Battery, pharmacy and materials laboratories dry powders, pastes and small parts that spoil in hot air. They need a benchtop vacuum drying oven: a heated, airtight chamber with a door, run from the laboratory's own pump. One person loads it, watches the load during the run, and lets in air or inert gas at the end. Vapours are mild solvents in small amounts; explosive atmospheres are excluded. The oven runs daily, often overnight, so a failed controller must not let it overheat. It is rolled along the bench, then has to stand still. The chamber is wiped out with alcohol.

We expect to sell 500 a year. The works cost decides whether we enter this market.

| Need | Target or limit |
|---|---|
| Chamber | at least 80 L, for trays 380 mm square |
| Shelf positions | at least 10, no more than 40 mm apart, 9 kg each; one shelf supplied |
| Temperature | 250 °C, reached from 20 °C within 60 min, empty |
| Evenness | chamber wall beside the shelves within ±20 K at 250 °C |
| Pressure | 67 Pa or lower |
| Pump and gas connections | KF25 flanges |
| Supply | 220 V single phase, NEMA 6-20 outlet, 16 A at most |
| Outside, over everything fixed to it | 950 wide, 850 deep, 850 mm high |
| Mass | 150 kg at most |
| Surfaces within reach | 70 °C at most during a 250 °C run |
| Door | opens at least 150°; 60 N at most at the handle |
| Works cost | €2,800 at most; tooling €60,000 in all |

## Design

**What the brief loads**

Atmospheric pressure governs the structure. On a face 457 mm square it is 0.1013 MPa × 457² = 21 kN, on five walls and the door at once, while the metal is hot. In a vacuum no air carries heat, so it must arrive by radiation and contact. Warm-up sets the power: about 50 kg of steel × 500 J/kgK × 230 K / 3,000 W = 32 min before losses. At 2,000 W it would be 48 min, which leaves too little for losses.

**Decisions**

1. **A cube with controls beside it.** The chamber is 457 mm each way, 95 L. With 3 mm walls and 76 mm of mineral wool it is 615 mm wide, inside a 674 mm cabinet. A 166 mm column on the right holds valves, gauge and electrics. Controls above the chamber would save width, but a 96 mm controller with 12 mm of frame on each side adds 120 mm to a height of 747 mm on raised pads. That makes 867 mm, over the limit.

2. **Thin walls with ribs.** An unribbed 3 mm wall would see 0.308 × 0.1013 × 457² / 3² = 720 MPa. Plain 8 mm plate would hold, at 102 MPa against a yield of about 120 MPa at 250 °C, but five walls weigh 66 kg. I use 3 mm stainless 304 with two rib frames round the chamber and two ribs on the back, roughly 37 kg together. The widest bay is 133 mm, so the wall's bending stress is 0.1013 × 133² / (2 × 3²) = 100 MPa, under the same yield. A cylindrical wall needs no ribs, but flat heaters and shelf rails would not lie against it.

3. **Heat through five walls.** Heated shelves would need a sealed wire entry at each of ten positions. Instead each wall carries three flat heaters, 400 × 100 mm, one per bay. At 200 W each on average that is 0.5 W/cm². Three in series share 220 V, and five walls in parallel draw 3,000 / 220 = 13.6 A. The front heaters of roof, floor and sides have narrower ribbon, so they give more heat where the door loses it. Disc springs hold each heater to its wall as the stack settles.

4. **A pane that seals itself.** The window is the pressure wall: toughened glass, 520 × 530 × 12.7 mm. Carried on the gasket's 471 mm line, it sees 0.287 × 0.1013 × 471² / 12.7² = 40 MPa. At 10 mm it would be 64 MPa, and I allow 50. Glass fixed rigidly in the door would depend on hinge alignment. This pane floats 4 mm out and 3 mm in on four rods, and springs of about 30 N each lay it on the gasket. The vacuum then presses it home, so the 21 kN goes into the chamber and not the hinges.

5. **A cool cabinet round a growing chamber.** A 15 mm air gap separates the hot flange from the front sheet. The feet stand on 10 mm laminate slides. Across 554 mm between feet, growth is at most 554 × 17×10⁻⁶ × 230 = 2.2 mm. One foot is bolted tight; the other three ride on 12 mm sleeves in ways 20 mm long, with 4 mm free each way along their growth.

6. **One pull opens the door.** A tooth on the lever, 9.5 mm from its pin, lifts a hook off a roller, and the same pull swings the door. The grip's middle is 114 mm from the pin, a ratio of 12. The hinge pins stand outside the side wall, so the door opens 180°.

7. **Two valves on the front.** Each has a soft PEEK seat of 8 mm bore and lifts 6 mm in four turns. Stem, packing and bonnet unscrew from the front, so a worn seat can be renewed without taking out the pipework.

8. **Two separate temperature guards.** A Pt100 on the roof feeds the controller, which pulses a solid-state relay. A capillary thermostat with its bulb under the floor cuts the contactor's coil, so it also switches the heaters off if the relay sticks. Both sensors lie in pockets on the bare wall, outside the vacuum.

9. **A shelf on plain rails.** Six channel rails on each side give twelve levels at 32 mm, since both legs of a channel are ledges. The shelf is a 1.5 mm tray of stainless 304, 400 mm deep, with a 13 mm rim. Under 9 kg its front and back rims, taken alone, see (45 × 409 / 8) / (1.5 × 13² / 6) = 54 MPa. Hot aluminium may not bear that for long; 304 yields at about 120 MPa at 250 °C. That makes the shelf heavier, 2.3 kg instead of 0.8 kg, and it carries less heat from the ledges to the trays.

**Making 500 a year**

- *Cabinet, door and chamber sheet:* laser-cut or punched, then folded. Press tools for panels this size would consume the tooling budget. Bends keep an inside radius of one thickness, except the chamber's R25 corners.
- *Chamber:* TIG-welded 304, with continuous seams where it must be tight and stitched ribs outside; then passivated.
- *Valves, stubs and ports:* turned from bar; in the valves, mating diameters are cut in one chucking.
- *Heater mica:* 45 sheets an oven, 22,500 a year, enough for steel-rule dies.
- *Knobs, dial, bezel, grip, controller case, keypad and gasket:* moulded. These should take most of the tooling money.
- *Bought:* glass, casters, gauge, thermostat, switchgear, power supplies, tube fittings, KF clamp, fasteners.

**Assembly**

1. Weld the chamber with its studs, stubs and pockets; leak-test it bare, then passivate it.
2. Clamp on the heaters; fit and band the wool.
3. Weld and coat the cabinet; add casters, slides and throat trim.
4. Hoist the chamber by two roof ribs, push it in from behind to the stops, and bolt it from below.
5. Fit controls, valves and tubes from the front, the rear and the open right side.
6. Build the door on the bench; fit the gasket, hang the door, then fit the latch.
7. Test earthing, insulation and vacuum; close the covers.

**Check against the brief**

| Target | Verdict |
|---|---|
| Chamber, trays | met: 95 L, over 80 L; shelf 452 × 400 mm, for a 380 mm tray |
| Shelf positions | met: 12 at 32 mm; 10 asked, at most 40 mm apart |
| 9 kg a shelf | to be tested for sag at 250 °C; the rims see 54 MPa, and hot 304 yields at about 120 MPa |
| 250 °C in 60 min | to be tested; estimate 45 min |
| Wall within ±20 K | to be tested; estimate 236 to 266 °C from 55 mm behind the mouth, but about 205 °C at the flange. A shelf 438 mm deep would start 19 mm in, beside wall that is too cool. At 400 mm deep it starts 457 − 400 = 57 mm in, and a 380 mm tray still fits. That holds only with the shelf pushed to the back, and by 2 mm on an estimate, so the wall there has to be measured |
| 67 Pa | to be tested |
| KF25 | met, two ports |
| Supply | met: 13.9 A of 16 A with the controls, 6-20 plug |
| Outside | met: 863 × 738 × 737 mm, 747 high on raised pads, within 950 × 850 × 850 mm |
| Mass | rated 119.5 kg; my tally of pieces is nearer 135 kg; both are under 150 kg, to be weighed |
| Surfaces 70 °C | missed at the window: the clear guard should reach about 98 °C and carries a warning label. A pane of heat-reflecting glass must go between it and the hot pane; coatings and gaps have to be worked out for 70 °C, and so that the hot pane, which will run hotter, stays under the 250 °C that toughened glass bears for long. Painted skin to be tested |
| Door angle | met: 180°, over 150° |
| Handle force | to be tested; estimate 45 N |
| Rolls, then stands still | met: four casters, whose screw pads lift the wheels up to 10 mm off the bench |
| Load in view | met: the window spans 226 to 606 mm above the bench, the shelf levels 234 to 586 mm |
| Failed controller | thermostat and contactor as in decision 8; to be tested with the relay bridged |
| Alcohol, solvents | 304, glass and silicone bear wiping with alcohol; the buyer's solvents have to be checked against the silicone and FKM seals |
| Cost, tooling | not costed, so €2,800 and €60,000 aren't shown; a priced parts list and tool quotes must come before release. Served by folded sheet, thin ribbed walls, unheated shelves and bought units |

**What I trade away**

- Thin ribbed walls heat unevenly. Small areas in the corners by flange and ribs, perhaps 3% of the wall, should yield slightly in the first bake and then settle. That needs a calculation over repeated bakes before release, then a test; if they go on yielding, the ribs there must change.
- The narrow vacuum line passes only about 0.5 L/s near the final pressure, so the last stage of pumping is slow.
- The power rocker opens one pole only; the rear breaker isolates the oven.

**A hot window**

The model that follows doesn't have the heat-reflecting pane. That holds up its release: the window can burn a hand.

design.py (build123d, millimetres) builds the pieces and their assembly, and ends with product, the parts list, where each made piece names the folder of its shop programs. Its other words: bodies: what moves as one, the first standing still; joins: how the copies of a body hold; joints: a tree, each at 0 in the pose drawn; stops: copies that meet at the end of a range; loops: pins that close a linkage; springs: their two ends; order: each copy with the way it comes from, and how far; show: about six seconds of the product at work; along: threaded on before the wire is fixed; carries: the load of its use; yearly: how many are made in a year; spec: the ratings, loads, sizes and flows of such a product; tools: tool points with their payload; harnesses: wires and cables with their ends, holds and runs, cut to length. Part 1 of 5:

FILE: design.py
"""Benchtop vacuum drying oven, 90 L, heated on five walls, 220 V, 3,000 W.

x runs from the left side, y from the face of the control column toward the back, z from the floor.
"""

import math

from build123d import *


# Cabinet; all sheet is bent at an inside radius of one thickness
CAB_W, OVEN_W, CAB_H, BASE_Z = 840, 674, 655, 82
FRONT_Y, BACK_Y = -102, 490
TOP_Z, MID_X, MID_Z = BASE_Z + CAB_H, OVEN_W / 2, 416
SKIN, BASE_T, SEAM = 1.2, 2, 0.2
POST_W, SILL_H, SILL_W, RETURN_W = 27, 20, 12, 15  # frame round the service panel
BACK_LIP, BASE_BAND, TOP_BAND = 22, 11, 7  # frame round the back cover
THROAT, THROAT_R, TRIM_T, TRIM_W, TRIM_GRIP = 499, 46, 1.5, 7, 0.15  # opening round the gasket, and its edge trim
COVER_H, COVER_Z = CAB_H - BASE_BAND - TOP_BAND - 2, BASE_Z + (CAB_H + BASE_BAND - TOP_BAND) / 2
PARTITION_Z = (BASE_Z + BASE_T + TOP_Z - SKIN) / 2
COVER_SCREWS = [(x, MID_Z + dz) for x in (13, OVEN_W - 13) for dz in (-285, 0, 285)]
RUNNER_W, RUNNER_H, RUNNER_T, RUNNER_Y = 90, 20, 3, (-94, 472)  # base rails
NUT_PLATE, KEEPER_PLATE_W, LEAF_SCREWS = (48, 84, 6), 96, (22, 52)  # behind latch and keeper
HINGE_BAR_W, HINGE_BAR_T, HINGE_BAR_WINDOW = 48, 10, (30, 260)  # behind the hinges

# Service panel
PANEL_W, PANEL_H, PANEL_RIM = 433, 612.5, 16
PANEL_Y, PANEL_Z = BACK_Y / 2, BASE_Z + SILL_H
PANEL_COLUMN = 107  # louvres and latches, each side of the middle
LOUVRE_L, LOUVRE_W, LOUVRE_H = 60, 12, 5
LOUVRE_ROWS, LOUVRE_PITCH, LOUVRE_Z = 15, 28.7, 369
CATCH_Z, CATCH_FACE, CATCH_CUT, CATCH_TRAVEL = 655, (34, 81), (29, 77), 7
PANEL_SCREW_Z = 707
PANEL_PEG, PEG_IN, PEG_HOLE, TAB_T = 150, 7.5, 5, 2

# Casters
CASTER_SPREAD, CASTER_Y, CASTER_BOLTS = 277, (-38, 426), 58
CASTER_HEADINGS = (-80, 106, 90, 90)
CASTER_SCREW_L = 15
CASTER_PLATE, CASTER_PLATE_T, CASTER_TRAIL, WHEEL_D, WHEEL_W = 73, 4, 36, 50, 27
FRAME_D, FRAME_Z, FORK_W, AXLE_D, AXLE_L, AXLE_BOSS = 68, (19, 68), 42, 8, 50, 19
PAD_D, PAD_OFFSET, PAD_CLEAR, PAD_UP, PAD_LIFT, PAD_PITCH = 46, -11, 2, 4, 10, 1.75
THUMBWHEEL_Z = (25, 43, 54)
BEAD_Z, BEAD_R, BEAD_FROM, BEAD_ARC = (27, 32), 1.2, 35, 45
PAD_ROOM = THUMBWHEEL_Z[2] + PAD_UP

# Chamber, about the middle of its mouth
CHAMBER, CORNER_R, WALL_SEAM_Z = 457, 25, 318
WALL, FLANGE, FLANGE_T, AIR_GAP = 3, 530, 6, 15  # air keeps the flange's heat from the cabinet's front
HALF, OUTER = CHAMBER / 2, CHAMBER / 2 + WALL
MOUTH_Y = FRONT_Y + SKIN + AIR_GAP
RIB, RIB_T, RIB_Y, BACK_RIB_Z, SLING_HOLE = 40, 2.5, (144, 304), 85, 10.5
BAY_Y = sum(RIB_Y) / 2
RIM_T, RIM_H, GASKET_W, GASKET_GRIP, GLASS_Y = 3, 16, 16, 0.4, -112
GASKET_H, NOSE_W, NOSE_R, LIP_ROOT, LIP_FLARE, LIP_PROUD = MOUTH_Y - GLASS_Y, 11.5, 6, 22, 7, 3
RAIL_L, RAIL_W, RAIL_T, RAIL_Y = 380, 24, 1.2, -72
LEVELS, LEVEL_PITCH, LEVEL_Z = 12, 32, 234  # top of the lowest ledge
SHELF_D, SHELF_H, SHELF_T, SHELF_PLAY = 400, 13, 1.5, 2.9  # it ends behind the cool front of the walls; the play outlasts heat and vacuum
SHELF_W = CHAMBER - 2 * RAIL_T - SHELF_PLAY
HOLD_DOWN, HOLD_DOWN_PLAY = (14, 12), 3  # over the rim of the top shelf
LEG_T, LEG_W, LEG_D, LEG_H, LEG_KNEE, LEG_TAPER = 2.5, 30, 24, 160, 110, 8
FOOT_T, FOOT_W, FOOT_OUT, FOOT_PLAY = 8, 36, 22, 1.5
SLIDE_W, SLIDE_T, SLIDE_Y, SLIDE_SCREW_Y, SLIDE_SINK = 40, 10, (22, RUNNER_Y[1]), 350, 0.5
SLEEVE_D, SLEEVE_WALL, SLEEVE_PLAY, SLEEVE_WAY, LEG_WASHER = 12, 1.5, 0.5, 20, (9, 28, 3)  # three feet slide as the chamber grows
FOOT_Z = BASE_Z + BASE_T + RUNNER_T + SLIDE_T
SLEEVE_L = FOOT_Z - BASE_Z + SLEEVE_PLAY

# Heaters and insulation
HEATER_L, HEATER_W, SHEATH_T, SHEATH_HEM = 400, 100, 0.8, 7
HEATER_Y, BACK_HEATER_Z = (61, 220, 379), 162  # one heater in each bay between the ribs
MICA_W, MICA_T, FORMER_W, FORMER_T, FORMER_NOTCH, LAYER_R = 95, 0.5, 84, 1, (3, 2), 2
RIBBON_T, FRONT_RIBBON, WALL_RIBBON, BACK_RIBBON = 0.1, 2.1, 2.4, 2.3  # 5.6 m each, 81 ohms a wall when hot; the front ones make up the loss at the door
RIBBON_PITCH, RIBBON_CLEAR = 6, 16  # at the ends, which heat the corners too, and twice that between the studs; from a stud
FORMER_Z = SHEATH_T + MICA_T + RIBBON_T
LID_Z = FORMER_Z + FORMER_T + RIBBON_T + MICA_T
HEATER_T = LID_Z + SHEATH_T
STUD_ALONG, STUD_ACROSS, STUD_HOLE, LEAD_AT, LEAD_RUN, STUD_L = 112, 32.5, 9, 188, 150, 16
DISC_BORE, DISC_D, DISC_T, DISC_FREE, DISC_H = 6.2, 12.5, 0.5, 0.85, 0.6  # DIN 2093 B; a quarter turn of the nut gives 270 N
POLE_SIDES = (1, -1, -1, 1)  # roof, right, floor, left: toward the column, and away from the legs
POLE_PITCH, POLE_L, POLE_SHANK, POLE_HEAD, POLE_THREAD = 24, 60, 3.55, 6.4, 14
POST_D, POST_COLLAR, POST_SPIGOT, POST_H, TAG_W, TAG_L, TAG_T = 14, 20, 11, 46, 8, 16, 0.3
POLE_HEAD_H = FORMER_T + RIBBON_T - TAG_T
BRACE_L, BRACE_W, BRACE_H, BRACE_T, BRIDGE_W = HEATER_L, 20, 12, 1, 24
WOOL, WOOL_RECESS, WOOL_DENSITY = 76, 20, 80e-6  # grams a cubic millimetre
LEAD_GROOVE, LINK_GROOVE, LEAD_TAPE_Y, WOOL_PLUG = (16, 26), 10, (152, 300, 448, 508), (80, RIB)
POCKET_D, POCKET_WALL, POCKET_L, POCKET_MOUTH = 6, 1, 285, 5
POCKET_Y, POCKET_END_X = 276, 668  # between a heater and the rear rib, where the wall is at its mean temperature; just behind the partition
BAND_W, BAND_T, BAND_Y = 12, 0.5, (112, 495)
WOOL_PINS, WOOL_PIN_D, LEAD_POCKET = (240, 2 * BACK_RIB_Z), 3, 80

# Door, about the middle of its window on its face
DOOR_Y, DOOR_D, DOOR_H, DOOR_T = -170, 54, 642, 1.5
DOOR_RETURN, DOOR_RETURN_L = 14, 540
WINDOW_W, WINDOW_H, WINDOW_R = 400, 380, 18
LABEL_W, LABEL_T, LABEL_AT = 50, 0.2, (160, -175)  # in a lower corner of the window
GUARD_W, GUARD_H, GUARD_T, GUARD_HOLE_D, GUARD_STUD_X, GUARD_STUD_Z, GUARD_WASHER = 422, 440, 4, 9, (-160, 0, 160), 208, (5.3, 15, 1.2)
LAMP_RAIL_L, LAMP_RAIL_T, LAMP_FOOT, LAMP_STUD_X, LAMP_STUD_Z = 380, 2, (-10, 12), 224, (-140, 0, 140)
LAMP_FLANGE, LAMP_ANGLE, LAMP_UP, LAMP_L, LAMP_T, LAMP_SCREWS = 16, 45, 10, 375, 1.2, 344
GLASS_W, GLASS_H, GLASS_T, GLASS_LAP, GLASS_PAD_T, SIDE_PAD_W, SIDE_PAD_Z = 520, 530, 12.7, 7, 1.5, 8, 220
ROD_X, ROD_Z, BEAM_W, BEAM_H, BEAM_T = 240, 297, 40, 15, 2
HOLDER_L, HOLDER_T, HOLDER_FLANGE, HOLDER_GROWTH = 616, 2.5, 15, 1.5
CLIP_W, CLIP_T, CLIP_SCREW_X, CLIP_SCREW_Z = 30, 2, 7.5, 278
GLASS_OUT, GLASS_IN = 4, 3  # float of the glass on its rods
SPRING_D, SPRING_WIRE, SPRING_COILS, SPRING_FREE = 16, 1.5, 6, 36
SHIELD, SHIELD_WINDOW, SHIELD_RIM, SHIELD_T = (570, 630), (472, 400), 10, 0.5
BEAM_Y = DOOR_Y + DOOR_T + BEAM_H
ROD_Y = BEAM_Y + SHIELD_T
HOLDER_Y = GLASS_Y - GLASS_T - GLASS_PAD_T  # rear face of the holders
SPRING_L = HOLDER_Y - HOLDER_T - ROD_Y
ROD_AF, ROD_SHOULDER, ROD_STOP = 10, SPRING_L - GLASS_OUT, SPRING_L + HOLDER_T + GLASS_IN

# Hinges
LEAF_T, LEAF_H, LEAF_L, KNUCKLE_R, KNUCKLE_H, THRUST_T, HINGE_PIN_D = 9, 76, 55, 8, 32, 1.5, 8
HINGE_X, HINGE_Y, HINGE_Z, LEAF_REACH, DOOR_SWING = -LEAF_T, -109, (236, 644), 34, 180
HINGE_MID = sum(HINGE_Z) / 2
LEAF_SINK, LEAF_SINK_D, LEAF_SLOT, LEAF_NOTCH = 6.2, 11, 2, KNUCKLE_R + 0.5
JOURNAL_D, BUSH_D, BUSH_L = HINGE_PIN_D - 0.04, 10, 8  # hinges and latch
CLIP_GROOVE_D, CLIP_GROOVE = 6, (-LEAF_H - SEAM, -LEAF_H - SEAM - 0.75)  # DIN 6799
CABINET_NOTCHES, DOOR_NOTCHES = [(-KNUCKLE_H / 2 - THRUST_T, KNUCKLE_H / 2 + THRUST_T + SEAM)], [(-LEAF_H / 2, -KNUCKLE_H / 2), (KNUCKLE_H / 2, LEAF_H / 2)]
SPIGOT_L, RELIEF_D, RELIEF_W = 9, {6: 4.6, 8: 6.6}, 2  # ends of rods and pivot, M6 and M8 x 1

# Latch
LATCH_PLATE, LATCH_Z, KEEPER_Y = (48, 75, 11), 415, -68
LATCH_Y = HINGE_Y - LEAF_REACH
HOOK_T, HOOK_PLAY, ROLLER_D, ROLLER_L = 12, 1.5, 13, 17
PIVOT_Y, PIVOT_Z, PIVOT_SPAN = LATCH_Y + 17, 420, 22  # of the hook; the lever's pin stands below it
HOOK_FRONT, HOOK_NOSE, HOOK_BELLY, HOOK_BACK = -31, 83, -28, 13
LATCH_SWING, TOOTH_ARM, TOOTH_D, TOOTH_NECK_R, LEVER_PLAY = 24, 9.5, 8, 2.2, 0.2
LEVER_PIN_D, LEVER_PIN_L, LEVER_EYE = 6, 18, 6.1  # ISO 8734
TOOTH_AT = (-TOOTH_ARM * math.sin(math.radians(LATCH_SWING / 2)), TOOTH_ARM * math.cos(math.radians(LATCH_SWING / 2)))
HOOK_SWING = 2 * math.degrees(math.atan2(-TOOTH_AT[0], PIVOT_SPAN - TOOTH_AT[1]))
RAMP = ((-2, 1.1), (3.1, -0.15), (6, 2), (8.5, 5.5))  # angle about the pivot and draw: top of the seat, crest, ends of ramp and lead-in
LEVER_T, LEVER_W, CRANK_Z, CRANK_X, GRIP_W, GRIP_END = 7, 12, (-36, -70), 27, 18, -158
GRIP_WALL = 2.5
PIVOT_SINK, PIVOT_SINK_D, SHIM_W = 4, 19, 14
PIVOT_D, PIVOT_BUSH_D, PIVOT_THREAD, WAVE_WASHER, WAVE_GAP = 10, 12, 8, (10.5, 18, 0.8), 1
KEEPER_SEAT_D, KEEPER_SEAT_L, KEEPER_HEAD_H, FIT = 7, 10.5, 5, 0.04  # play of a journal, and grip of a press fit
PIVOT_L, KEEPER_PIN_L = HOOK_PLAY + HOOK_T - PIVOT_SINK + WAVE_GAP, ROLLER_L + SEAM
SLOT_W, SLOT_DEPTH = 1.6, 1.5
HOOK_X = OVEN_W + LATCH_PLATE[2] + HOOK_PLAY

# Control column
COLUMN_X = (OVEN_W + CAB_W) / 2
GAUGE_Z, GAUGE_FLANGE, GAUGE_CASE, GAUGE_PCD, GAUGE_STEM, POINTER_REST = 670, 71, 52, 63, 32, -130
GAUGE_THREAD, GAUGE_THREAD_L, GAUGE_SOCKET, GAUGE_SEAL_T = 13.16, 11, 11.5, 1.5  # EN 837-1, G 1/4
GAUGE_UNION_Y = GAUGE_STEM + GAUGE_THREAD_L + GAUGE_SEAL_T - GAUGE_SOCKET
CONTROLLER_Z, BEZEL, BEZEL_H, CONTROLLER_CUT, CASE_D, CASE_WALL = 571, 96, 2.8, 92, 34, 1.8
FASCIA, FASCIA_T, SCREEN, SCREEN_UP = 86, 0.5, (57, 39), 11
KEYPAD_T, BOSS_D, PILOT_D, PILOT_L, CLAMP_TAKE_UP = 1, 5.8, 2.4, 8.5, 0.5
KEY, KEY_X, KEY_DOWN = (11.5, 10), (-29, 0, 14.5, 29), -30
BOARD, BOARD_T, BOARD_DEPTH, BOARD_SCREWS, CLAMP_SCREW_X = 84, 1.6, 8, 74, 37
DISPLAY = (SCREEN[0] + 7, SCREEN[1] + 6)
DIAL_AT, DIAL_D, DIAL_H, DIAL_BEZEL_D, DIAL_BEZEL_T, DIAL_SET, DIAL_TURN = (734.5, 183), 42, 20.5, 48, 3.5, 200, 270
TICK_W, TICK_DEPTH = 0.7, 0.25
THERMOSTAT_SPAN, THERMOSTAT_D, SPINDLE_D, SPINDLE_FLAT, SPINDLE_HOLE = 28, 30, 6, 1.6, 10
DIAL_WALL, DIAL_HUB_Z, DIAL_BUSH_D, DIAL_BUSH_L, DIAL_SCREW_L, SPINDLE_BORE = 2, 6, 12, 12, 5, SPINDLE_D + 0.1
SWITCH_AT, SWITCH_FACE, SWITCH_CUT, ROCKER_PITCH, ROCKER_UP, ROCKER_TILT = (794, 182), (31, 25), (28.5, 22), 10.5, 1.1, 8

# Valves, along their axis from the face of the column
VALVE_Z = (451, 337)  # vacuum, vent
VALVE_D, VALVE_L, VALVE_NECK, VALVE_NECK_H, VALVE_FLAT, VALVE_SIDE = 45, 57, 30, 13, 20, -21
VALVE_ROOM, SEAT_D, SEAT_Z, VALVE_PITCH, RUN_OUT = 16, 8, -33, 1.5, 2.5
SEAT_RING_D, SEAT_RING_Z, SEAT_GRIP, SEAT_ANGLE = 14, (-35, -31.5), 0.08, 30
BONNET_THREAD, BONNET_NOSE, BODY_TAPPED, BODY_DRILLED = 20, -4, (9, -6), -9
SEAL_CORD, SEAL_SEAT_D, SEAL_SEAT_H = 2, 25.2, 1.5  # squeezed by a quarter
STEM_D, STEM_CORE, STEM_THREAD, STEM_PITCH, STEM_TURNS, STEM_THREADED = 8, 10, 12, 1.5, 4, (-11, 4.5)
STEM_LIFT = STEM_TURNS * STEM_PITCH
BONNET_TAPPED, BACK_SEAT = STEM_THREADED[1] + STEM_LIFT + 0.5, STEM_THREADED[1] + STEM_LIFT + 3
PACKING_D, PACKING_Z, PACKING_H, PACKING_PLAY = 15, 16, 5, 0.06
STEM_GUIDE, GLAND_Z = STEM_D + 0.2, PACKING_Z + PACKING_H
GLAND_THREAD, GLAND_PITCH, GLAND_RELIEF_D, GLAND_AF, GLAND_HEAD = 16, 1, 14.4, 18, (9, 15)
VALVE_WASHER_D, VALVE_WASHER_T, VALVE_NUT_AF, VALVE_NUT_H, BONNET_AF, BONNET_TOP = 48, 2, 35, 8, 32, 28
KNOB_D, KNOB_Z, KNOB_H, KNOB_SKIRT, KNOB_NOTCHES, NOTCH_R, NOTCH_DEPTH, KNOB_CROWN = 44, 38, 25, 10, 8, 5.7, 2.2, 1.2
KNOB_HUB, KNOB_WALL, KNOB_PIN, KNOB_PIN_D, KNOB_PIN_L = 12, 3, 6, 3, 12

# Vacuum lines
PIPE_D, PIPE_PITCH, PIPE_IN = 16.66, 1.337, 10  # ISO 7-1, 3/8 pipe thread, and how far it goes in
PIPE_DRILL, PIPE_TAPPED, PIPE_DRILLED = 15.25, 13, 17
TUBE_D, TUBE_R, GAUGE_TUBE_D, GAUGE_TUBE_R, TUBE_WALL = 12, 30, 6, 18, 1
ELBOW_H, ELBOW_SEAT, UNION_SEAT, SOCKET = 27, 16, 12, 18
STUB_END_X, STUB_Y, TOP_STUB_Z, VENT_RISE, TURN_Y = 670, 356, 606, 45, 410
STUBS = [(STUB_Y, z) for z in (VALVE_Z[0], VALVE_Z[1] + VENT_RISE, TOP_STUB_Z)]  # behind the last heater
STUB_L, STUB_SPIGOT, STUB_BORE, STUB_BOSS = STUB_END_X - MID_X - HALF, 14, 10, 22
PORT_X, PORT_DROP, PORT_L, PORT_INSIDE, PORT_NECK, PORT_CONE = 780, 50, 50, 14, 25, 9
PORT_Z = [z - PORT_DROP for z in VALVE_Z]
PORT_PLATE, PORT_SCREWS = (70, 200, 3), (50, 180)
KF_D, KF_RECESS, KF_RECESS_H, KF_RIM, KF_TAPER, KF_WEB = 40, 26.2, 2.5, 3, 15, 3.9  # ISO 2861, KF25
PROBE_AT, BULB_AT = [(MOUTH_Y + POCKET_Y, MID_Z + s * (OUTER + POCKET_D / 2)) for s in (1, -1)]  # on the roof, and under the floor
SENSOR_D, SENSOR_X, BULB_L, PROBE_L, PROBE_POT = 3, POCKET_END_X - POCKET_L + 6, 100, 280, (5.3, 35)

# Electrics
PLATE_Y, PLATE_Z, PLATE_W, PLATE_H, PLATE_T, PLATE_SCREWS, STANDOFF_H = 165, 380, 190, 520, 1.5, (166, 496), 10
PLATE_X = OVEN_W - SKIN + STANDOFF_H + PLATE_T  # its face
DIN_Z, DIN_L, DIN_SCREWS = 220, 180, 164
# Units on a rail: width, height, depth of the shoulders, height of the front, depth, poles
BREAKER, CONTACTOR = (35.6, 85, 44, 45, 68, 2), (45, 85, 68, 51, 97, 4)
FUSE, END_STOP = (8, 60, 32, 44, 55, 1), (8, 44, 24, 30, 30)
SMALL_BLOCK, LARGE_BLOCK = [(6.2 * poles, 47.7, 31.5, 33.4, 42, poles) for poles in (2, 4)]
SUPPLY_Z, SUPPLY_SCREWS = 395, 55
DRIVER_AT, DRIVER_CASE, DRIVER_SCREWS, DRIVER_LUG, DRIVER_ENTRY = (45, 310), (80, 32, 22), 89, 3, (3.5, 14)
SINK_Z, SINK_L, SINK_W, SINK_H, SINK_SCREWS, RELAY_SCREWS = 545, 90, 84, 50, (74, 60), 47.6
SINK_FOOT, SINK_TAPPED, SINK_DRILLED = 3, 10, 13
BREAKER_AT, BREAKER_DEPTH, BREAKER_RAIL_L, BREAKER_RAIL_SCREWS = (752, 180), 64, 62, 48
BRACKET_T, BRACKET_H, BRACKET_LEG_X, BRACKET_SCREW_X, BRACKET_SCREWS = 2, 60, -36, -48, 40
BREAKER_HATCH, BREAKER_COVER, BREAKER_COVER_SCREWS, BREAKER_CUT, BREAKER_TERMINALS = (40, 84), (56, 120), 104, (36.5, 46), 66
TOGGLE_UP, TOGGLE_TILT = 72, 30
CORD_AT, EARTH_AT, BOND_AT, BOND_X, BOND_L = (805, 125), (790, 400), (466, MID_Z), 200, 55
STRAP_AT, PANEL_EARTH_AT, COVER_EARTH_AT, SPADE, SPADE_REACH, SPADE_LIFT = (790, 360), (180, 135), (510, 440), (6.3, 0.8), 20, 5
PLUG_AT, PLUG_W, PLUG_BODY, PLUG_L, CORD_D = (500, 545), 32, 32, 54, 9
BLADE, BLADE_L, BLADE_X, BLADE_Y, EARTH_PIN_D, EARTH_PIN_L, EARTH_PIN_DROP = (6.35, 1.52), 17.5, (-6.35, 9.1), 5.2, 4.75, 20.6, 11.89  # NEMA WD 6; the level blade's offset is an estimate
WIRE_HOLES = [(465, 250), (465, 520), (50, 125)]  # heater leads and light wires through the partition
MOUNT_H, LUG_T, POLE_WASHER_T, POLE_SPRING_T, POLE_NUT_H = 5, 1, 0.8, 0.5, 3.2
LUG_Z = POLE_WASHER_T + POLE_SPRING_T + POLE_NUT_H
LIGHT_HOLES, SMALL_HOLE = ((-137, 500), (-81, 380)), 12  # light cable out of the door, into the cabinet; its plug passes the bare hole

CLEAR = {3: 3.4, 4: 4.5, 5: 5.5, 6: 6.6, 8: 9}
CLINCH_HOLE = {3: 4.2, 4: 5.4, 6: 8.7}
COUNTERSINK = {d: 2.24 * d for d in (4, 6)}  # ISO 10642
LEAD_IN, DRILL_POINT = 0.3, math.tan(math.radians(90 - 118 / 2))
X, Y, Z = Vector(1, 0, 0), Vector(0, 1, 0), Vector(0, 0, 1)
UP = (Align.CENTER, Align.CENTER, Align.MIN)


# Sketches and features that many pieces share


def outline(*corners):
    """A face through corners (x, y) or (x, y, radius)."""
    with BuildSketch() as shape:
        Polygon(*[c[:2] for c in corners], align=None)
        for x, y, radius in (c for c in corners if len(c) > 2):
            fillet(shape.vertices().sort_by_distance((x, y, 0))[0], radius)
    return shape.sketch


def folded(thickness, *points):
    """Section of bent sheet. The points follow one face; the metal lies to their left."""
    points = [Vector(p) for p in points]
    lefts = [Z.cross((b - a).normalized()) for a, b in zip(points, points[1:])]
    near, far = [], []
    for point, before, after in zip(points, [lefts[0], *lefts], [*lefts, lefts[-1]]):
        other = point + (before + after) * (thickness / (1 + before.dot(after)))
        turn = before.cross(after).Z
        radii = ((), ()) if abs(turn) < 1e-6 else ((2 * thickness,), (thickness,))[:: 1 if turn > 0 else -1]
        near.append((point.X, point.Y, *radii[0]))
        far.append((other.X, other.Y, *radii[1]))
    return outline(*near, *far[::-1])


def run(start, end, section):
    """Extrudes a section along a level edge; the section's x points to the left of the edge, its y up."""
    way = Vector(end) - Vector(start)
    extrude(Plane(start, x_dir=Z.cross(way), z_dir=way) * section, amount=way.length, dir=way.normalized())


def turned(*profile, mode=Mode.ADD):
    """Revolves a profile of (r, z) about the z axis."""
    revolve(Plane.XZ * outline(*profile), axis=Axis.Z, mode=mode)


def block(xs, ys, zs, mode=Mode.ADD):
    """A box between two values on each axis."""
    with Locations(tuple(sum(span) / 2 for span in (xs, ys, zs))):
        Box(*[abs(b - a) for a, b in (xs, ys, zs)], mode=mode)


def bores(diameter, points, span, plane=Plane.XY, mode=Mode.SUBTRACT):
    """Round holes, or bosses, at points of a plane, between two heights over it."""
    with Locations(*[plane.location * Pos(u, v, min(span)) for u, v in points]):
        Cylinder(diameter / 2, abs(span[1] - span[0]), align=UP, mode=mode)


def slab(width, height, radius, span, points=((0, 0),), plane=Plane.XY, mode=Mode.ADD, taper=0):
    """Rectangles with round corners at points of a plane, from the first height over it to the second."""
    with BuildSketch(plane.offset(span[0])) as shape:
        with Locations(*points):
            RectangleRounded(width, height, radius) if radius else Rectangle(width, height)
    extrude(shape.sketch, amount=abs(span[1] - span[0]), dir=plane.z_dir * math.copysign(1, span[1] - span[0]), taper=taper, mode=mode)


def hexagon(flats, span, mode=Mode.ADD):
    """A hexagon on the z axis, its corners chamfered at both ends."""
    low, high, corner = min(span), max(span), 0.6 * flats
    with BuildPart() as prism:
        with BuildSketch(Plane.XY.offset(low)):
            RegularPolygon(flats / 2, 6, major_radius=False)
        extrude(amount=high - low)
        if mode == Mode.ADD:
            turned((0, low), (0.48 * flats, low), (corner, low + 0.07 * flats), (corner, high - 0.07 * flats), (0.48 * flats, high), (0, high), mode=Mode.INTERSECT)
    add(prism.part, mode=mode)


def grid(width, height, centre=(0, 0)):
    """The four corners of a rectangle."""
    return [(centre[0] + a * width / 2, centre[1] + b * height / 2) for b in (-1, 1) for a in (-1, 1)]


def spaced(count, pitch):
    """Places in a row, about its middle."""
    return [(k - (count - 1) / 2) * pitch for k in range(count)]


def pan(width, height, thickness, rim):
    """Sheet on z = 0 with a flange folded up on each side."""
    x, y, bend = width / 2, height / 2, 2 * thickness
    slab(width - 2 * bend, height - 2 * bend, 0, (0, thickness))
    section = folded(thickness, (0, rim), (0, 0), (bend + 1, 0))
    for start, end in (((bend - x, -y), (x - bend, -y)), ((x, bend - y), (x, y - bend)), ((x - bend, y), (bend - x, y)), ((-x, y - bend), (-x, bend - y))):
        run(start, end, section)


def channel(length, width, height, thickness):
    """A folded channel along x, its web on z = 0 and its legs up."""
    run((-length / 2, 0), (length / 2, 0), folded(thickness, (-width / 2, height), (-width / 2, 0), (width / 2, 0), (width / 2, height)))


def louvres(points):
    """Louvres in sheet that lies on z = 0; they rise to +z and are slit on their -y side."""
    with BuildPart() as hood:
        extrude(Plane.YZ * outline((-LOUVRE_W / 2, 0), (LOUVRE_W / 2, 0), (-LOUVRE_W / 2, LOUVRE_H)), amount=LOUVRE_L / 2, both=True)
        ends = outline((-LOUVRE_L / 2, 0), (LOUVRE_L / 2, 0), (0, LOUVRE_L / 2))
        extrude(Plane.XZ * ends, amount=LOUVRE_W, both=True, mode=Mode.INTERSECT)
    for height, mode in ((SKIN, Mode.ADD), (0, Mode.SUBTRACT)):
        with Locations(*[(x, y, height) for x, y in points]):
            add(hood.part, mode=mode)


def bent(diameter, wall, path):
    """Tube or wire along a path."""
    with BuildSketch(Plane(path @ 0, z_dir=path % 0)) as section:
        Circle(diameter / 2)
        if wall:
            Circle(diameter / 2 - wall, mode=Mode.SUBTRACT)
    sweep(section.sketch, path=path)


def ring(bore, outside, height, edge=0):
    """A plain washer or sleeve on z = 0."""
    with BuildPart() as part:
        Cylinder(outside / 2, height, align=UP)
        Hole(bore / 2)
        if edge:
            chamfer(part.edges().filter_by(GeomType.CIRCLE), edge)
    return part.part


def chamfered_bore(diameter, low, high):
    """A bore on the z axis, with a lead-in at each end."""
    r = diameter / 2
    turned((0, low), (r + LEAD_IN, low), (r, low + LEAD_IN), (r, high - LEAD_IN), (r + LEAD_IN, high), (0, high), mode=Mode.SUBTRACT)


def spigot(shoulder, way, d=6):
    """Profile of a threaded end with its relief, from the tip to the shoulder."""
    root = RELIEF_D[d] / 2
    steps = ((0, SPIGOT_L), (root, SPIGOT_L), (d / 2, SPIGOT_L - 0.7), (d / 2, RELIEF_W), (root, RELIEF_W), (root, 0))
    return [(r, shoulder + way * length) for r, length in steps]


def pipe_socket(mouth, way, bore):
    """Profile of an Rp 3/8 socket, from its mouth in to the bore behind it."""
    r, core = PIPE_D / 2, PIPE_DRILL / 2
    steps = [(r + LEAD_IN, 0), (r, LEAD_IN), (r, PIPE_TAPPED), (core, PIPE_TAPPED)]
    steps += [(core, PIPE_DRILLED), (bore / 2, PIPE_DRILLED + (core - bore / 2) * DRILL_POINT)] if bore < PIPE_DRILL else []
    return [(r, mouth + way * depth) for r, depth in steps]


# Hole patterns that two pieces share

CASTERS = [(MID_X + s * CASTER_SPREAD, y) for y in CASTER_Y for s in (-1, 1)]
PEGS = [(CAB_W - PEG_IN, PANEL_Y + s * PANEL_PEG) for s in (-1, 1)]
CASTER_HOLES = [p for caster in CASTERS for p in grid(CASTER_BOLTS, CASTER_BOLTS, caster)]
LEG_HOLES = [(MID_X + s * CASTER_SPREAD, MOUTH_Y + y) for y in RIB_Y for s in (-1, 1)]
FIXED_FOOT = LEG_HOLES[1]  # by the latch, on the side of the stubs
SLIDE_STOP_Y = FIXED_FOOT[1] - FOOT_W / 2 - 5
SLIDE_STOPS, SLIDE_SCREWS = [[(MID_X + s * CASTER_SPREAD, y) for s in (-1, 1)] for y in (SLIDE_STOP_Y, SLIDE_SCREW_Y)]
GAUGE_HOLES = [(GAUGE_PCD / 2 * math.sin(k * math.tau / 3), GAUGE_PCD / 2 * math.cos(k * math.tau / 3)) for k in range(3)]
PORT_MID = sum(PORT_Z) / 2
PORT_HOLES = grid(*PORT_SCREWS, (PORT_X, PORT_MID))
BRACKET_HOLES = [(BREAKER_AT[0] + BRACKET_SCREW_X, BREAKER_AT[1] + s * BRACKET_SCREWS / 2) for s in (-1, 1)]
HATCH_HOLES = [(BREAKER_AT[0], BREAKER_AT[1] + z) for z in spaced(2, BREAKER_COVER_SCREWS)]
PLATE_HOLES = grid(*PLATE_SCREWS, (PLATE_Y, PLATE_Z))
DRIVER_HOLES = [(DRIVER_AT[0], DRIVER_AT[1] + s * DRIVER_SCREWS / 2) for s in (-1, 1)]
DIN_HOLES = [(s * DIN_SCREWS / 2, DIN_Z - PLATE_Z) for s in (-1, 1)]
SINK_HOLES = grid(*SINK_SCREWS, (0, SINK_Z - PLATE_Z))
RELAY_HOLES = [(0, s * RELAY_SCREWS / 2) for s in (-1, 1)]
BREAKER_RAIL_HOLES = [(s * BREAKER_RAIL_SCREWS / 2, 0) for s in (-1, 1)]
HEATER_HOLES, POLES = grid(2 * STUD_ALONG, 2 * STUD_ACROSS), [(LEAD_AT, s * POLE_PITCH / 2) for s in (-1, 1)]
TURNS = sorted({s * x for s in (-1, 1) for x in (*range(0, STUD_ALONG - RIBBON_CLEAR + 1, 2 * RIBBON_PITCH), *range(STUD_ALONG + RIBBON_CLEAR, LEAD_AT - TAG_W, RIBBON_PITCH))})
GUARD_HOLES, LAMP_HOLES = [(x, s * GUARD_STUD_Z) for s in (-1, 1) for x in GUARD_STUD_X], [(0, z) for z in spaced(2, LAMP_SCREWS)]
LAMP_SEAT = Pos(LAMP_FOOT[1], 0) * Rot(0, -LAMP_ANGLE, 0) * Pos(LAMP_UP, 0, LAMP_RAIL_T)
RIB_PLACES, HEATER_PLACES = [[(0, y - BAY_Y) for y in row] for row in (RIB_Y, HEATER_Y)]
BACK_HEATER_PLACES = [(0, z) for z in spaced(len(HEATER_Y), BACK_HEATER_Z)]
HINGE_HOLES = [p for z in HINGE_Z for p in grid(*LEAF_SCREWS, (0, z - HINGE_MID))]
PIVOT_HOLE = (PIVOT_Y - LATCH_Y, PIVOT_Z - LATCH_Z)
LEVER_HOLE, LEVER_FACE = (PIVOT_HOLE[0], PIVOT_HOLE[1] - PIVOT_SPAN), Plane((0, 0, 0), x_dir=-Z, z_dir=X)
CLIP_HOLES, HOLDER_HOLES = [(s * CLIP_SCREW_X, CLIP_SCREW_Z - ROD_Z) for s in (-1, 1)], grid(2 * CLIP_SCREW_X, 2 * CLIP_SCREW_Z)
KEYS = [(x, KEY_DOWN) for x in KEY_X]
CLAMP_SCREWS = [(-CLAMP_SCREW_X, 0), (CLAMP_SCREW_X, 0)]


# Cabinet. Base, walls and top have their origin at the left side, in the plane of the column's face.


def deck(thickness, band):
    """The plan of base and top: it lies inside the walls, with room for the bends at the right side and the back."""
    left, step, right, front, back = SKIN, OVEN_W - SKIN, CAB_W - SKIN, FRONT_Y + SKIN, BACK_Y - SKIN
    plan = outline((left, front, 2), (step, front, 2), (step, SKIN), (right, SKIN, 2), (right, back, 2), (left, back, 2))
    extrude(plan, amount=thickness)
    bend, post = 2 * thickness, POST_W - 2 * SKIN + SEAM
    block((CAB_W - bend - 1, CAB_W), (post - thickness, BACK_Y - post + thickness), (0, thickness), Mode.SUBTRACT)
    block((BACK_LIP + SEAM - thickness, OVEN_W - BACK_LIP - SEAM + thickness), (BACK_Y - bend - 1, BACK_Y), (0, thickness), Mode.SUBTRACT)
    run((OVEN_W - BACK_LIP - SEAM, BACK_Y), (BACK_LIP + SEAM, BACK_Y), folded(thickness, (0, band), (0, 0), (bend + 1, 0)))
    return (CAB_W, post), (CAB_W, BACK_Y - post)


def make_base():
    with BuildPart() as part:
        run(*deck(BASE_T, BASE_BAND), folded(BASE_T, (SILL_W, SILL_H), (0, SILL_H), (0, 0), (2 * BASE_T + 1, 0)))  # sill
        bores(PEG_HOLE, PEGS, (SILL_H - BASE_T, SILL_H))  # for the service panel's pegs
        bores(CLEAR[6], CASTER_HOLES + SLIDE_STOPS + SLIDE_SCREWS, (0, BASE_T))
        beside, _, across, behind = LEG_HOLES  # the hot chamber grows away from its fixed foot
        bores(CLEAR[8], [FIXED_FOOT], (0, BASE_T))
        bores(SLEEVE_WAY, [across], (0, BASE_T))
        with BuildSketch() as ways:
            for hole, angle in ((beside, 0), (behind, 90)):
                with Locations(hole):
                    SlotOverall(SLEEVE_WAY, SLEEVE_D + 2 * SLEEVE_PLAY, angle)
        extrude(ways.sketch, amount=BASE_T, mode=Mode.SUBTRACT)
    return part.part


def make_top():
    with BuildPart() as upturned:
        run(*deck(SKIN, TOP_BAND), folded(SKIN, (0, SILL_H), (0, 0), (2 * SKIN + 1, 0)))  # lintel
    with BuildPart() as part:
        add(upturned.part.mirror(Plane.XY))
    return part.part


def make_wall():
    """Left side, front, step, control column and front post, folded from one blank."""
    face = Plane.XZ.shift_origin((0, 0, -BASE_Z))
    through = (-SKIN, 0)
    with BuildPart() as part:
        plan = folded(SKIN, (BACK_LIP, BACK_Y), (0, BACK_Y), (0, FRONT_Y), (OVEN_W, FRONT_Y), (OVEN_W, 0), (CAB_W, 0), (CAB_W, POST_W), (CAB_W - RETURN_W, POST_W))
        extrude(plan, amount=CAB_H)
        for ends in ((0, SILL_H + SEAM), (CAB_H - SILL_H - SEAM, CAB_H)):  # sill and lintel come in here
            block((CAB_W - RETURN_W, CAB_W), (POST_W - 2 * SKIN, POST_W), ends, Mode.SUBTRACT)
        slab(THROAT, THROAT, THROAT_R, through, [(MID_X, MID_Z)], face.offset(-FRONT_Y), Mode.SUBTRACT)
        bores(GAUGE_CASE + 1, [(COLUMN_X, GAUGE_Z)], through, face)
        bores(CLEAR[3], [(COLUMN_X + x, GAUGE_Z + z) for x, z in GAUGE_HOLES], through, face)
        slab(CONTROLLER_CUT, CONTROLLER_CUT, 0, through, [(COLUMN_X, CONTROLLER_Z)], face, Mode.SUBTRACT)  # IEC 61554, 96 x 96
        bores(VALVE_NECK + 0.5, [(COLUMN_X, z) for z in VALVE_Z], through, face)
        bores(SPINDLE_HOLE, [DIAL_AT], through, face)
        bores(CLEAR[4], [(DIAL_AT[0] + s * THERMOSTAT_SPAN / 2, DIAL_AT[1]) for s in (-1, 1)], through, face)
        slab(*SWITCH_CUT, 0, through, [SWITCH_AT], face, Mode.SUBTRACT)
        bores(CLINCH_HOLE[4], COVER_SCREWS, (-BACK_Y, SKIN - BACK_Y), face)
        side = Plane.YZ.shift_origin((0, 0, -BASE_Z))
        bores(CLEAR[6], [p for z in HINGE_Z for p in grid(*LEAF_SCREWS, (HINGE_Y + LEAF_REACH, z))], (0, SKIN), side)
        bores(CLEAR[6], grid(*LEAF_SCREWS, (KEEPER_Y, LATCH_Z)), (OVEN_W - SKIN, OVEN_W), side)
        bores(SMALL_HOLE, LIGHT_HOLES[1:], (0, SKIN), side)
    return part.part


def make_rear_wall():
    """Back of the control column, and the rear post"""
    face, through = Plane.XZ.shift_origin((0, 0, -BASE_Z)), (-BACK_Y, SKIN - BACK_Y)
    with BuildPart() as part:
        extrude(folded(SKIN, (CAB_W - RETURN_W, BACK_Y - POST_W), (CAB_W, BACK_Y - POST_W), (CAB_W, BACK_Y), (OVEN_W - BACK_LIP, BACK_Y)), amount=CAB_H)
        for ends in ((0, SILL_H + SEAM), (CAB_H - SILL_H - SEAM, CAB_H)):
            block((CAB_W - RETURN_W, CAB_W), (BACK_Y - POST_W, BACK_Y - POST_W + 2 * SKIN), ends, Mode.SUBTRACT)
        bores(CLINCH_HOLE[4], COVER_SCREWS, through, face)
        slab(2 * (BACK_LIP - SKIN), 32, 3, through, [(OVEN_W - BACK_LIP, z) for _, z in STUBS], face, Mode.SUBTRACT)  # the stubs pass as the chamber slides in
        slab(2 * (BACK_LIP - SKIN), 14, 3, through, [(OVEN_W - BACK_LIP, z) for _, z in (PROBE_AT, BULB_AT)], face, Mode.SUBTRACT)  # and so do the sensor pockets
        bores(34, [(PORT_X, z) for z in PORT_Z], through, face)
        bores(CLINCH_HOLE[4], PORT_HOLES + HATCH_HOLES, through, face)
        slab(*BREAKER_HATCH, 3, through, [BREAKER_AT], face, Mode.SUBTRACT)  # a screwdriver reaches the breaker's terminals
        bores(CLEAR[4], BRACKET_HOLES, through, face)
        bores(20.5, [CORD_AT], through, face)
    return part.part


def make_partition():
    """Between the hot side and the control column; x runs to the back and y up from its middle"""
    here = Plane.XY.shift_origin((-PANEL_Y, -PARTITION_Z, 0))
    with BuildPart() as part:
        pan(BACK_Y - 2 * SKIN, CAB_H - BASE_T - SKIN, SKIN, RETURN_W)
        bores(30, STUBS, (0, SKIN), here)
        bores(20, WIRE_HOLES + [BULB_AT], (0, SKIN), here)
        bores(SMALL_HOLE, [PROBE_AT], (0, SKIN), here)
        bores(7.1, PLATE_HOLES, (0, SKIN), here)
        bores(CLINCH_HOLE[3], DRIVER_HOLES, (0, SKIN), here)
    return part.part


def make_base_rail():
    """Ties two casters to two legs of the chamber, and guides their feet; x runs along it from its middle"""
    middle, through = sum(RUNNER_Y) / 2, (0, RUNNER_T)
    with BuildPart() as part:
        channel(RUNNER_Y[1] - RUNNER_Y[0], RUNNER_W, RUNNER_H, RUNNER_T)
        bores(CLEAR[6], [p for y in CASTER_Y for p in grid(CASTER_BOLTS, CASTER_BOLTS, (y - middle, 0))], through)
        bores(CLEAR[6], [(y - middle, 0) for y in (SLIDE_STOP_Y, SLIDE_SCREW_Y)], through)
        bores(SLEEVE_WAY, [(MOUTH_Y + y - middle, 0) for y in RIB_Y], through)
    return part.part


def make_chamber_slide():
    """The chamber is pushed in along two of them, up to the heads of their front screws; they keep its heat from the base. y is the product's"""
    through = (0, SLIDE_T)
    with BuildPart() as part:
        block((-SLIDE_W / 2, SLIDE_W / 2), SLIDE_Y, through)
        bores(SLEEVE_WAY, [(0, MOUTH_Y + y) for y in RIB_Y], through)
        bores(CLEAR[6], [(0, SLIDE_STOP_Y)], through)
        with Locations((0, SLIDE_SCREW_Y, SLIDE_T)):
            CounterSinkHole(CLEAR[6] / 2, COUNTERSINK[6] / 2 + SLIDE_SINK, counter_sink_angle=90)
    return part.part


def nut_plate(width, offset=0):
    slab(width, NUT_PLATE[1], 3, (0, NUT_PLATE[2]), [(offset, 0)])
    bores(6, grid(*LEAF_SCREWS), (0, NUT_PLATE[2]))


def make_nut_plate():
    with BuildPart() as part:
        nut_plate(NUT_PLATE[0])
    return part.part


def make_keeper_plate():
    """Spans the cabinet's step from corner to corner"""
    with BuildPart() as part:
        nut_plate(KEEPER_PLATE_W, FRONT_Y / 2 - KEEPER_Y)
    return part.part


def hinge_bar(low, high):
    """Takes the screws of both hinges, and leads their twist into the sheet at its two ends. The light cable passes its window"""
    through = (0, HINGE_BAR_T)
    with BuildPart() as part:
        block((-HINGE_BAR_W / 2, HINGE_BAR_W / 2), (low - HINGE_MID, high - HINGE_MID), through)
        slab(*HINGE_BAR_WINDOW, HINGE_BAR_T, through, mode=Mode.SUBTRACT)
        bores(6, HINGE_HOLES, through)
    return part.part


def make_cabinet_hinge_bar():
    return hinge_bar(BASE_Z + BASE_T, TOP_Z - SKIN)


def make_door_hinge_bar():
    return hinge_bar(MID_Z - DOOR_H / 2 + DOOR_T, MID_Z + DOOR_H / 2 - DOOR_T)


def make_panel_tab():
    """Hangs behind the lintel and takes the panel's screw"""
    with BuildPart() as part:
        slab(20, 34, 2, (0, TAB_T), [(0, 9)])
        Hole(CLINCH_HOLE[4] / 2)
    return part.part


def make_service_panel():
    """Its outside lies on z = 0; x runs to the back and y down from its middle."""
    top, bend, columns = -PANEL_H / 2, 2 * SKIN, (-PANEL_COLUMN, PANEL_COLUMN)
    middle = PANEL_Z + PANEL_H / 2
    with BuildPart() as part:
        pan(PANEL_W, PANEL_H, SKIN, PANEL_RIM)
        for x in (*columns, 0):  # the top flange stops short of the latch bolts and the tab
            block((x - 14, x + 14), (top, top + bend + 1), (0, PANEL_RIM), Mode.SUBTRACT)
            block((x - 14 + SKIN, x + 14 - SKIN), (top, top + bend + 1), (0, SKIN))
        slab(*CATCH_CUT, 0, (0, SKIN), [(x, middle - CATCH_Z) for x in columns], mode=Mode.SUBTRACT)
        bores(CLEAR[4], [(0, middle - PANEL_SCREW_Z)], (0, SKIN))
        bores(4, [(s * PANEL_PEG, PEG_IN) for s in (-1, 1)], (top, top + SKIN), Plane.XZ)
        louvres([(x, middle - LOUVRE_Z + y) for x in columns for y in spaced(LOUVRE_ROWS, LOUVRE_PITCH)])
    return part.part


def make_back_cover():
    """Its outside lies on z = 0, y points up; the louvres air the gap round the insulation"""
    half, reach, bend = COVER_H / 2, MID_X - BACK_LIP - 3, 2 * SKIN
    with BuildPart() as part:
        slab(OVEN_W - 2, COVER_H - 2 * bend, 0, (0, SKIN))
        for s in (-1, 1):
            run((s * reach, s * half), (-s * reach, s * half), folded(SKIN, (0, PANEL_RIM), (0, 0), (bend + 1, 0)))
        bores(CLEAR[4], [(x - MID_X, z - COVER_Z) for x, z in COVER_SCREWS], (0, SKIN))
        louvres([(x, s * (210 + row * LOUVRE_PITCH)) for x in (-200, -100, 0, 100, 200) for s in (-1, 1) for row in range(2)])
    return part.part


# Chamber. Tray, hood, back, flange, rim, gasket and throat trim lie with z along the chamber's depth, toward the door.


def chamber_shell(way):
    """Floor or roof with both sides as far as their seam, from the mouth at z = 0 back to -CHAMBER."""
    seam, bend = WALL_SEAM_Z - MID_Z, CORNER_R + WALL
    section = outline((-OUTER, seam), (-OUTER, way * OUTER, bend), (OUTER, way * OUTER, bend), (OUTER, seam), (HALF, seam), (HALF, way * HALF, CORNER_R), (-HALF, way * HALF, CORNER_R), (-HALF, seam))
    extrude(section, amount=CHAMBER, dir=-Z)


def make_chamber_tray():
    with BuildPart() as part:
        chamber_shell(-1)
    return part.part


def make_chamber_hood():
    with BuildPart() as part:
        chamber_shell(1)
        bores(STUB_SPIGOT + 0.2, [(z - MID_Z, MOUTH_Y - y) for y, z in STUBS], (HALF, OUTER), Plane.YZ)
    return part.part


def make_chamber_back():
    with BuildPart() as part:
        slab(2 * OUTER, 2 * OUTER, CORNER_R + WALL, (0, WALL))
    return part.part


def frame(inside, outside, span, mode=Mode.ADD):
    """A square ring whose corners are concentric with the chamber's."""
    with BuildPart() as hoop:
        slab(outside, outside, CORNER_R + (outside - CHAMBER) / 2, span)
        slab(inside, inside, CORNER_R + (inside - CHAMBER) / 2, span, mode=Mode.SUBTRACT)
    add(hoop.part, mode=mode)


def make_chamber_flange():
    with BuildPart() as part:
        frame(2 * OUTER, FLANGE, (-FLANGE_T, 0))
    return part.part


def make_gasket_rim():
    """The edges under the gasket are rounded in polishing"""
    with BuildPart() as part:
        frame(CHAMBER + GASKET_W - RIM_T, CHAMBER + GASKET_W + RIM_T, (0, RIM_H))
    return part.part


def round_the_mouth(section):
    """Sweeps a section whose x points outward from the inside of the chamber's wall."""
    with BuildSketch(mode=Mode.PRIVATE) as mouth:
        RectangleRounded(CHAMBER, CHAMBER, CORNER_R)
    sweep(Plane.XZ * Pos(HALF, 0) * section, path=mouth.wire())

def make_gasket():
    """Straddles the rim and stands on the flange; 70 Shore A, heat-stabilised and post-cured for 250 C, and 300 C for some hours.

    The door's springs lay its lip outward for the first seal, to 253.5 from the middle; under vacuum the nose carries the glass. The lip is drawn free
    """
    groove, tip, reach = [(GASKET_W + s * (RIM_T - GASKET_GRIP)) / 2 for s in (-1, 1)], GASKET_H + LIP_PROUD, GASKET_W + LIP_FLARE
    with BuildPart() as part:
        round_the_mouth(outline((0, 0), (groove[0] - 1, 0), (groove[0], 2), (groove[0], RIM_H), (groove[1], RIM_H), (groove[1], 2), (groove[1] + 1, 0), (GASKET_W, 0), (GASKET_W, LIP_ROOT),
                                (reach, tip - 0.8), (reach - 0.7, tip), (GASKET_W - 3, LIP_ROOT), (NOSE_W + 0.5, LIP_ROOT), (NOSE_W, GASKET_H, 3), (0, GASKET_H, NOSE_R)))
    return part.part


def make_throat_trim():
    """Grips the edge of the cabinet's front, which lies on z = 0; its soft lip shuts the slot round the gasket, and gives as the chamber grows"""
    edge, low, high = THROAT / 2 - HALF, -TRIM_T, SKIN + TRIM_T
    back, end = edge - TRIM_T, edge + TRIM_W
    with BuildPart() as part:
        round_the_mouth(outline((back, low), (end, low), (end, TRIM_GRIP), (edge, 0), (edge, SKIN), (end, SKIN - TRIM_GRIP), (end, high), (back, high), (GASKET_W, 0), (GASKET_W, -SKIN), (back, high - SKIN)))
    return part.part


def make_hoop_rib():
    """Four of them close to a frame; their mitred legs follow the chamber round its corners, where the frame is bent most"""
    end, bend = OUTER + RIB - 2 * RIB_T, CORNER_R + WALL
    with BuildPart() as part:
        channel(2 * end, RIB, RIB + bend / 2, RIB_T)
        with BuildSketch(Plane.XZ) as side:
            Polygon((-OUTER - RIB, 0), (OUTER + RIB, 0), (OUTER - bend, RIB + bend), (bend - OUTER, RIB + bend), align=None)
            with Locations((0, RIB + OUTER)):
                RectangleRounded(2 * OUTER, 2 * OUTER, bend, mode=Mode.SUBTRACT)
        extrude(side.sketch, amount=RIB, both=True, mode=Mode.INTERSECT)
        slab(2 * (end + RIB_T), RIB - 4 * RIB_T, 0, (0, RIB_T))
        bores(SLING_HOLE, [(0, 0)], (0, RIB_T))  # a drain; on the roof it takes the nut for an eye bolt
    return part.part


def make_back_rib():
    """Its ends stand over the side walls"""
    with BuildPart() as part:
        channel(2 * OUTER, RIB, RIB, RIB_T)
    return part.part


def make_chamber_leg():
    """A channel along x, its foot toward -x. Only above the knee do its flanges reach the hoop rib, so that little heat runs down it"""
    low = -LEG_H / 2
    with BuildPart() as part:
        channel(LEG_H, LEG_W, LEG_D, LEG_T)
        extrude(Plane.XZ * outline((low, LEG_D - LEG_TAPER), (low + LEG_KNEE, LEG_D), (low, LEG_D)), amount=LEG_W, both=True, mode=Mode.SUBTRACT)
    return part.part


def make_leg_foot():
    """Its toe, toward -x, runs along the flange of a base rail"""
    toe = RUNNER_W / 2 - RUNNER_T - FOOT_PLAY
    with BuildPart() as part:
        slab(toe + FOOT_OUT, FOOT_W, 6, (0, FOOT_T), [((FOOT_OUT - toe) / 2, 0)])
        Hole(4)
    return part.part


def make_leg_sleeve():
    """Keeps the bolt of a sliding foot from clamping the base"""
    return ring(SLEEVE_D - 2 * SLEEVE_WALL, SLEEVE_D, SLEEVE_L)


def make_shelf_rail():
    """Both legs are ledges."""
    with BuildPart() as part:
        channel(RAIL_L, LEVEL_PITCH + RAIL_T, RAIL_W, RAIL_T)
    return part.part


def make_hold_down():
    """Keeps the top shelf from tipping when it is drawn; it lies along x on a wall at z = 0"""
    with BuildPart() as part:
        run((-RAIL_L / 2, 0), (RAIL_L / 2, 0), folded(RAIL_T, (0, HOLD_DOWN[0]), (0, 0), (HOLD_DOWN[1], 0)))
    return part.part


def make_shelf():
    """One shelf lies on the top level, just below the upper edge of the door's window"""
    with BuildPart() as part:
        pan(SHELF_W, SHELF_D, SHELF_T, SHELF_H)
    return part.part


def make_stub():
    """From the inside of the wall at z = 0 through the insulation; the thin neck keeps the heat in"""
    boss = STUB_L - STUB_BOSS
    with BuildPart() as part:
        turned((STUB_BORE / 2, LEAD_IN), (STUB_BORE / 2 + LEAD_IN, 0), (STUB_SPIGOT / 2 - LEAD_IN, 0), (STUB_SPIGOT / 2, LEAD_IN), (STUB_SPIGOT / 2, WALL), (8, WALL), (8, boss - 4),
               (12, boss), (12, STUB_L - 0.5), (11.5, STUB_L), *pipe_socket(STUB_L, -1, STUB_BORE))
    return part.part


def make_sensor_pocket():
    """Welded along the bare wall, so that its sensor reads the wall. It leads through the wool to the partition, where its mouth is in view"""
    r, bore, mouth = POCKET_D / 2, POCKET_D / 2 - POCKET_WALL, POCKET_MOUTH / 2
    with BuildPart() as part:
        turned((bore, 0), (r, 0), (r, POCKET_L), (mouth, POCKET_L), (bore, POCKET_L - mouth + bore))
    return part.part


# Heaters. A ribbon is wound on a mica former, and lies between two mica plates in an aluminium sheath.
# Stainless conducts badly, so three of them cover each wall, at 0.5 W a square centimetre.


def make_heater_sheath():
    """Its sole lies on the wall at z = 0; the hems are pressed down on the lid."""
    height = HEATER_T + SHEATH_T
    with BuildPart() as part:
        with BuildSketch(Plane.YZ) as section:
            with Locations((0, height / 2)):
                SlotOverall(HEATER_W, height)
                SlotOverall(HEATER_W - 2 * SHEATH_T, height - 2 * SHEATH_T, mode=Mode.SUBTRACT)
            with Locations((0, height)):
                Rectangle(HEATER_W - 2 * SHEATH_HEM, height, mode=Mode.SUBTRACT)
        extrude(section.sketch, amount=HEATER_L / 2, both=True)
        bores(STUD_HOLE, HEATER_HOLES, (0, SHEATH_T))
    return part.part


def heater_layer(width, thickness, pole_hole=0):
    """One layer of the stack, with holes for the wall's studs and for the two poles."""
    slab(HEATER_L, width, LAYER_R, (0, thickness))
    bores(STUD_HOLE, HEATER_HOLES, (0, thickness))
    if pole_hole:
        bores(pole_hole, POLES, (0, thickness))


def make_sole_mica():
    with BuildPart() as part:
        heater_layer(MICA_W, MICA_T)
    return part.part


def make_lid_mica():
    with BuildPart() as part:
        heater_layer(MICA_W, MICA_T, 4.2)
    return part.part


def make_heater_lid():
    with BuildPart() as part:
        heater_layer(MICA_W, SHEATH_T, POST_SPIGOT + 0.5)
    return part.part


def make_mica_former():
    with BuildPart() as part:
        heater_layer(FORMER_W, FORMER_T)
        slab(FORMER_NOTCH[0], 2 * FORMER_NOTCH[1], 0, (0, FORMER_T), [(x, s * FORMER_W / 2) for x in TURNS for s in (-1, 1)], mode=Mode.SUBTRACT)
        with BuildSketch() as beds:  # of the terminal tabs
            with Locations(*[(x, y + math.copysign(TAG_L / 2, y)) for x, y in POLES]):
                SlotCenterToCenter(TAG_L, TAG_W + 0.4, 90)
        extrude(beds.sketch, amount=FORMER_T, mode=Mode.SUBTRACT)
    return part.part
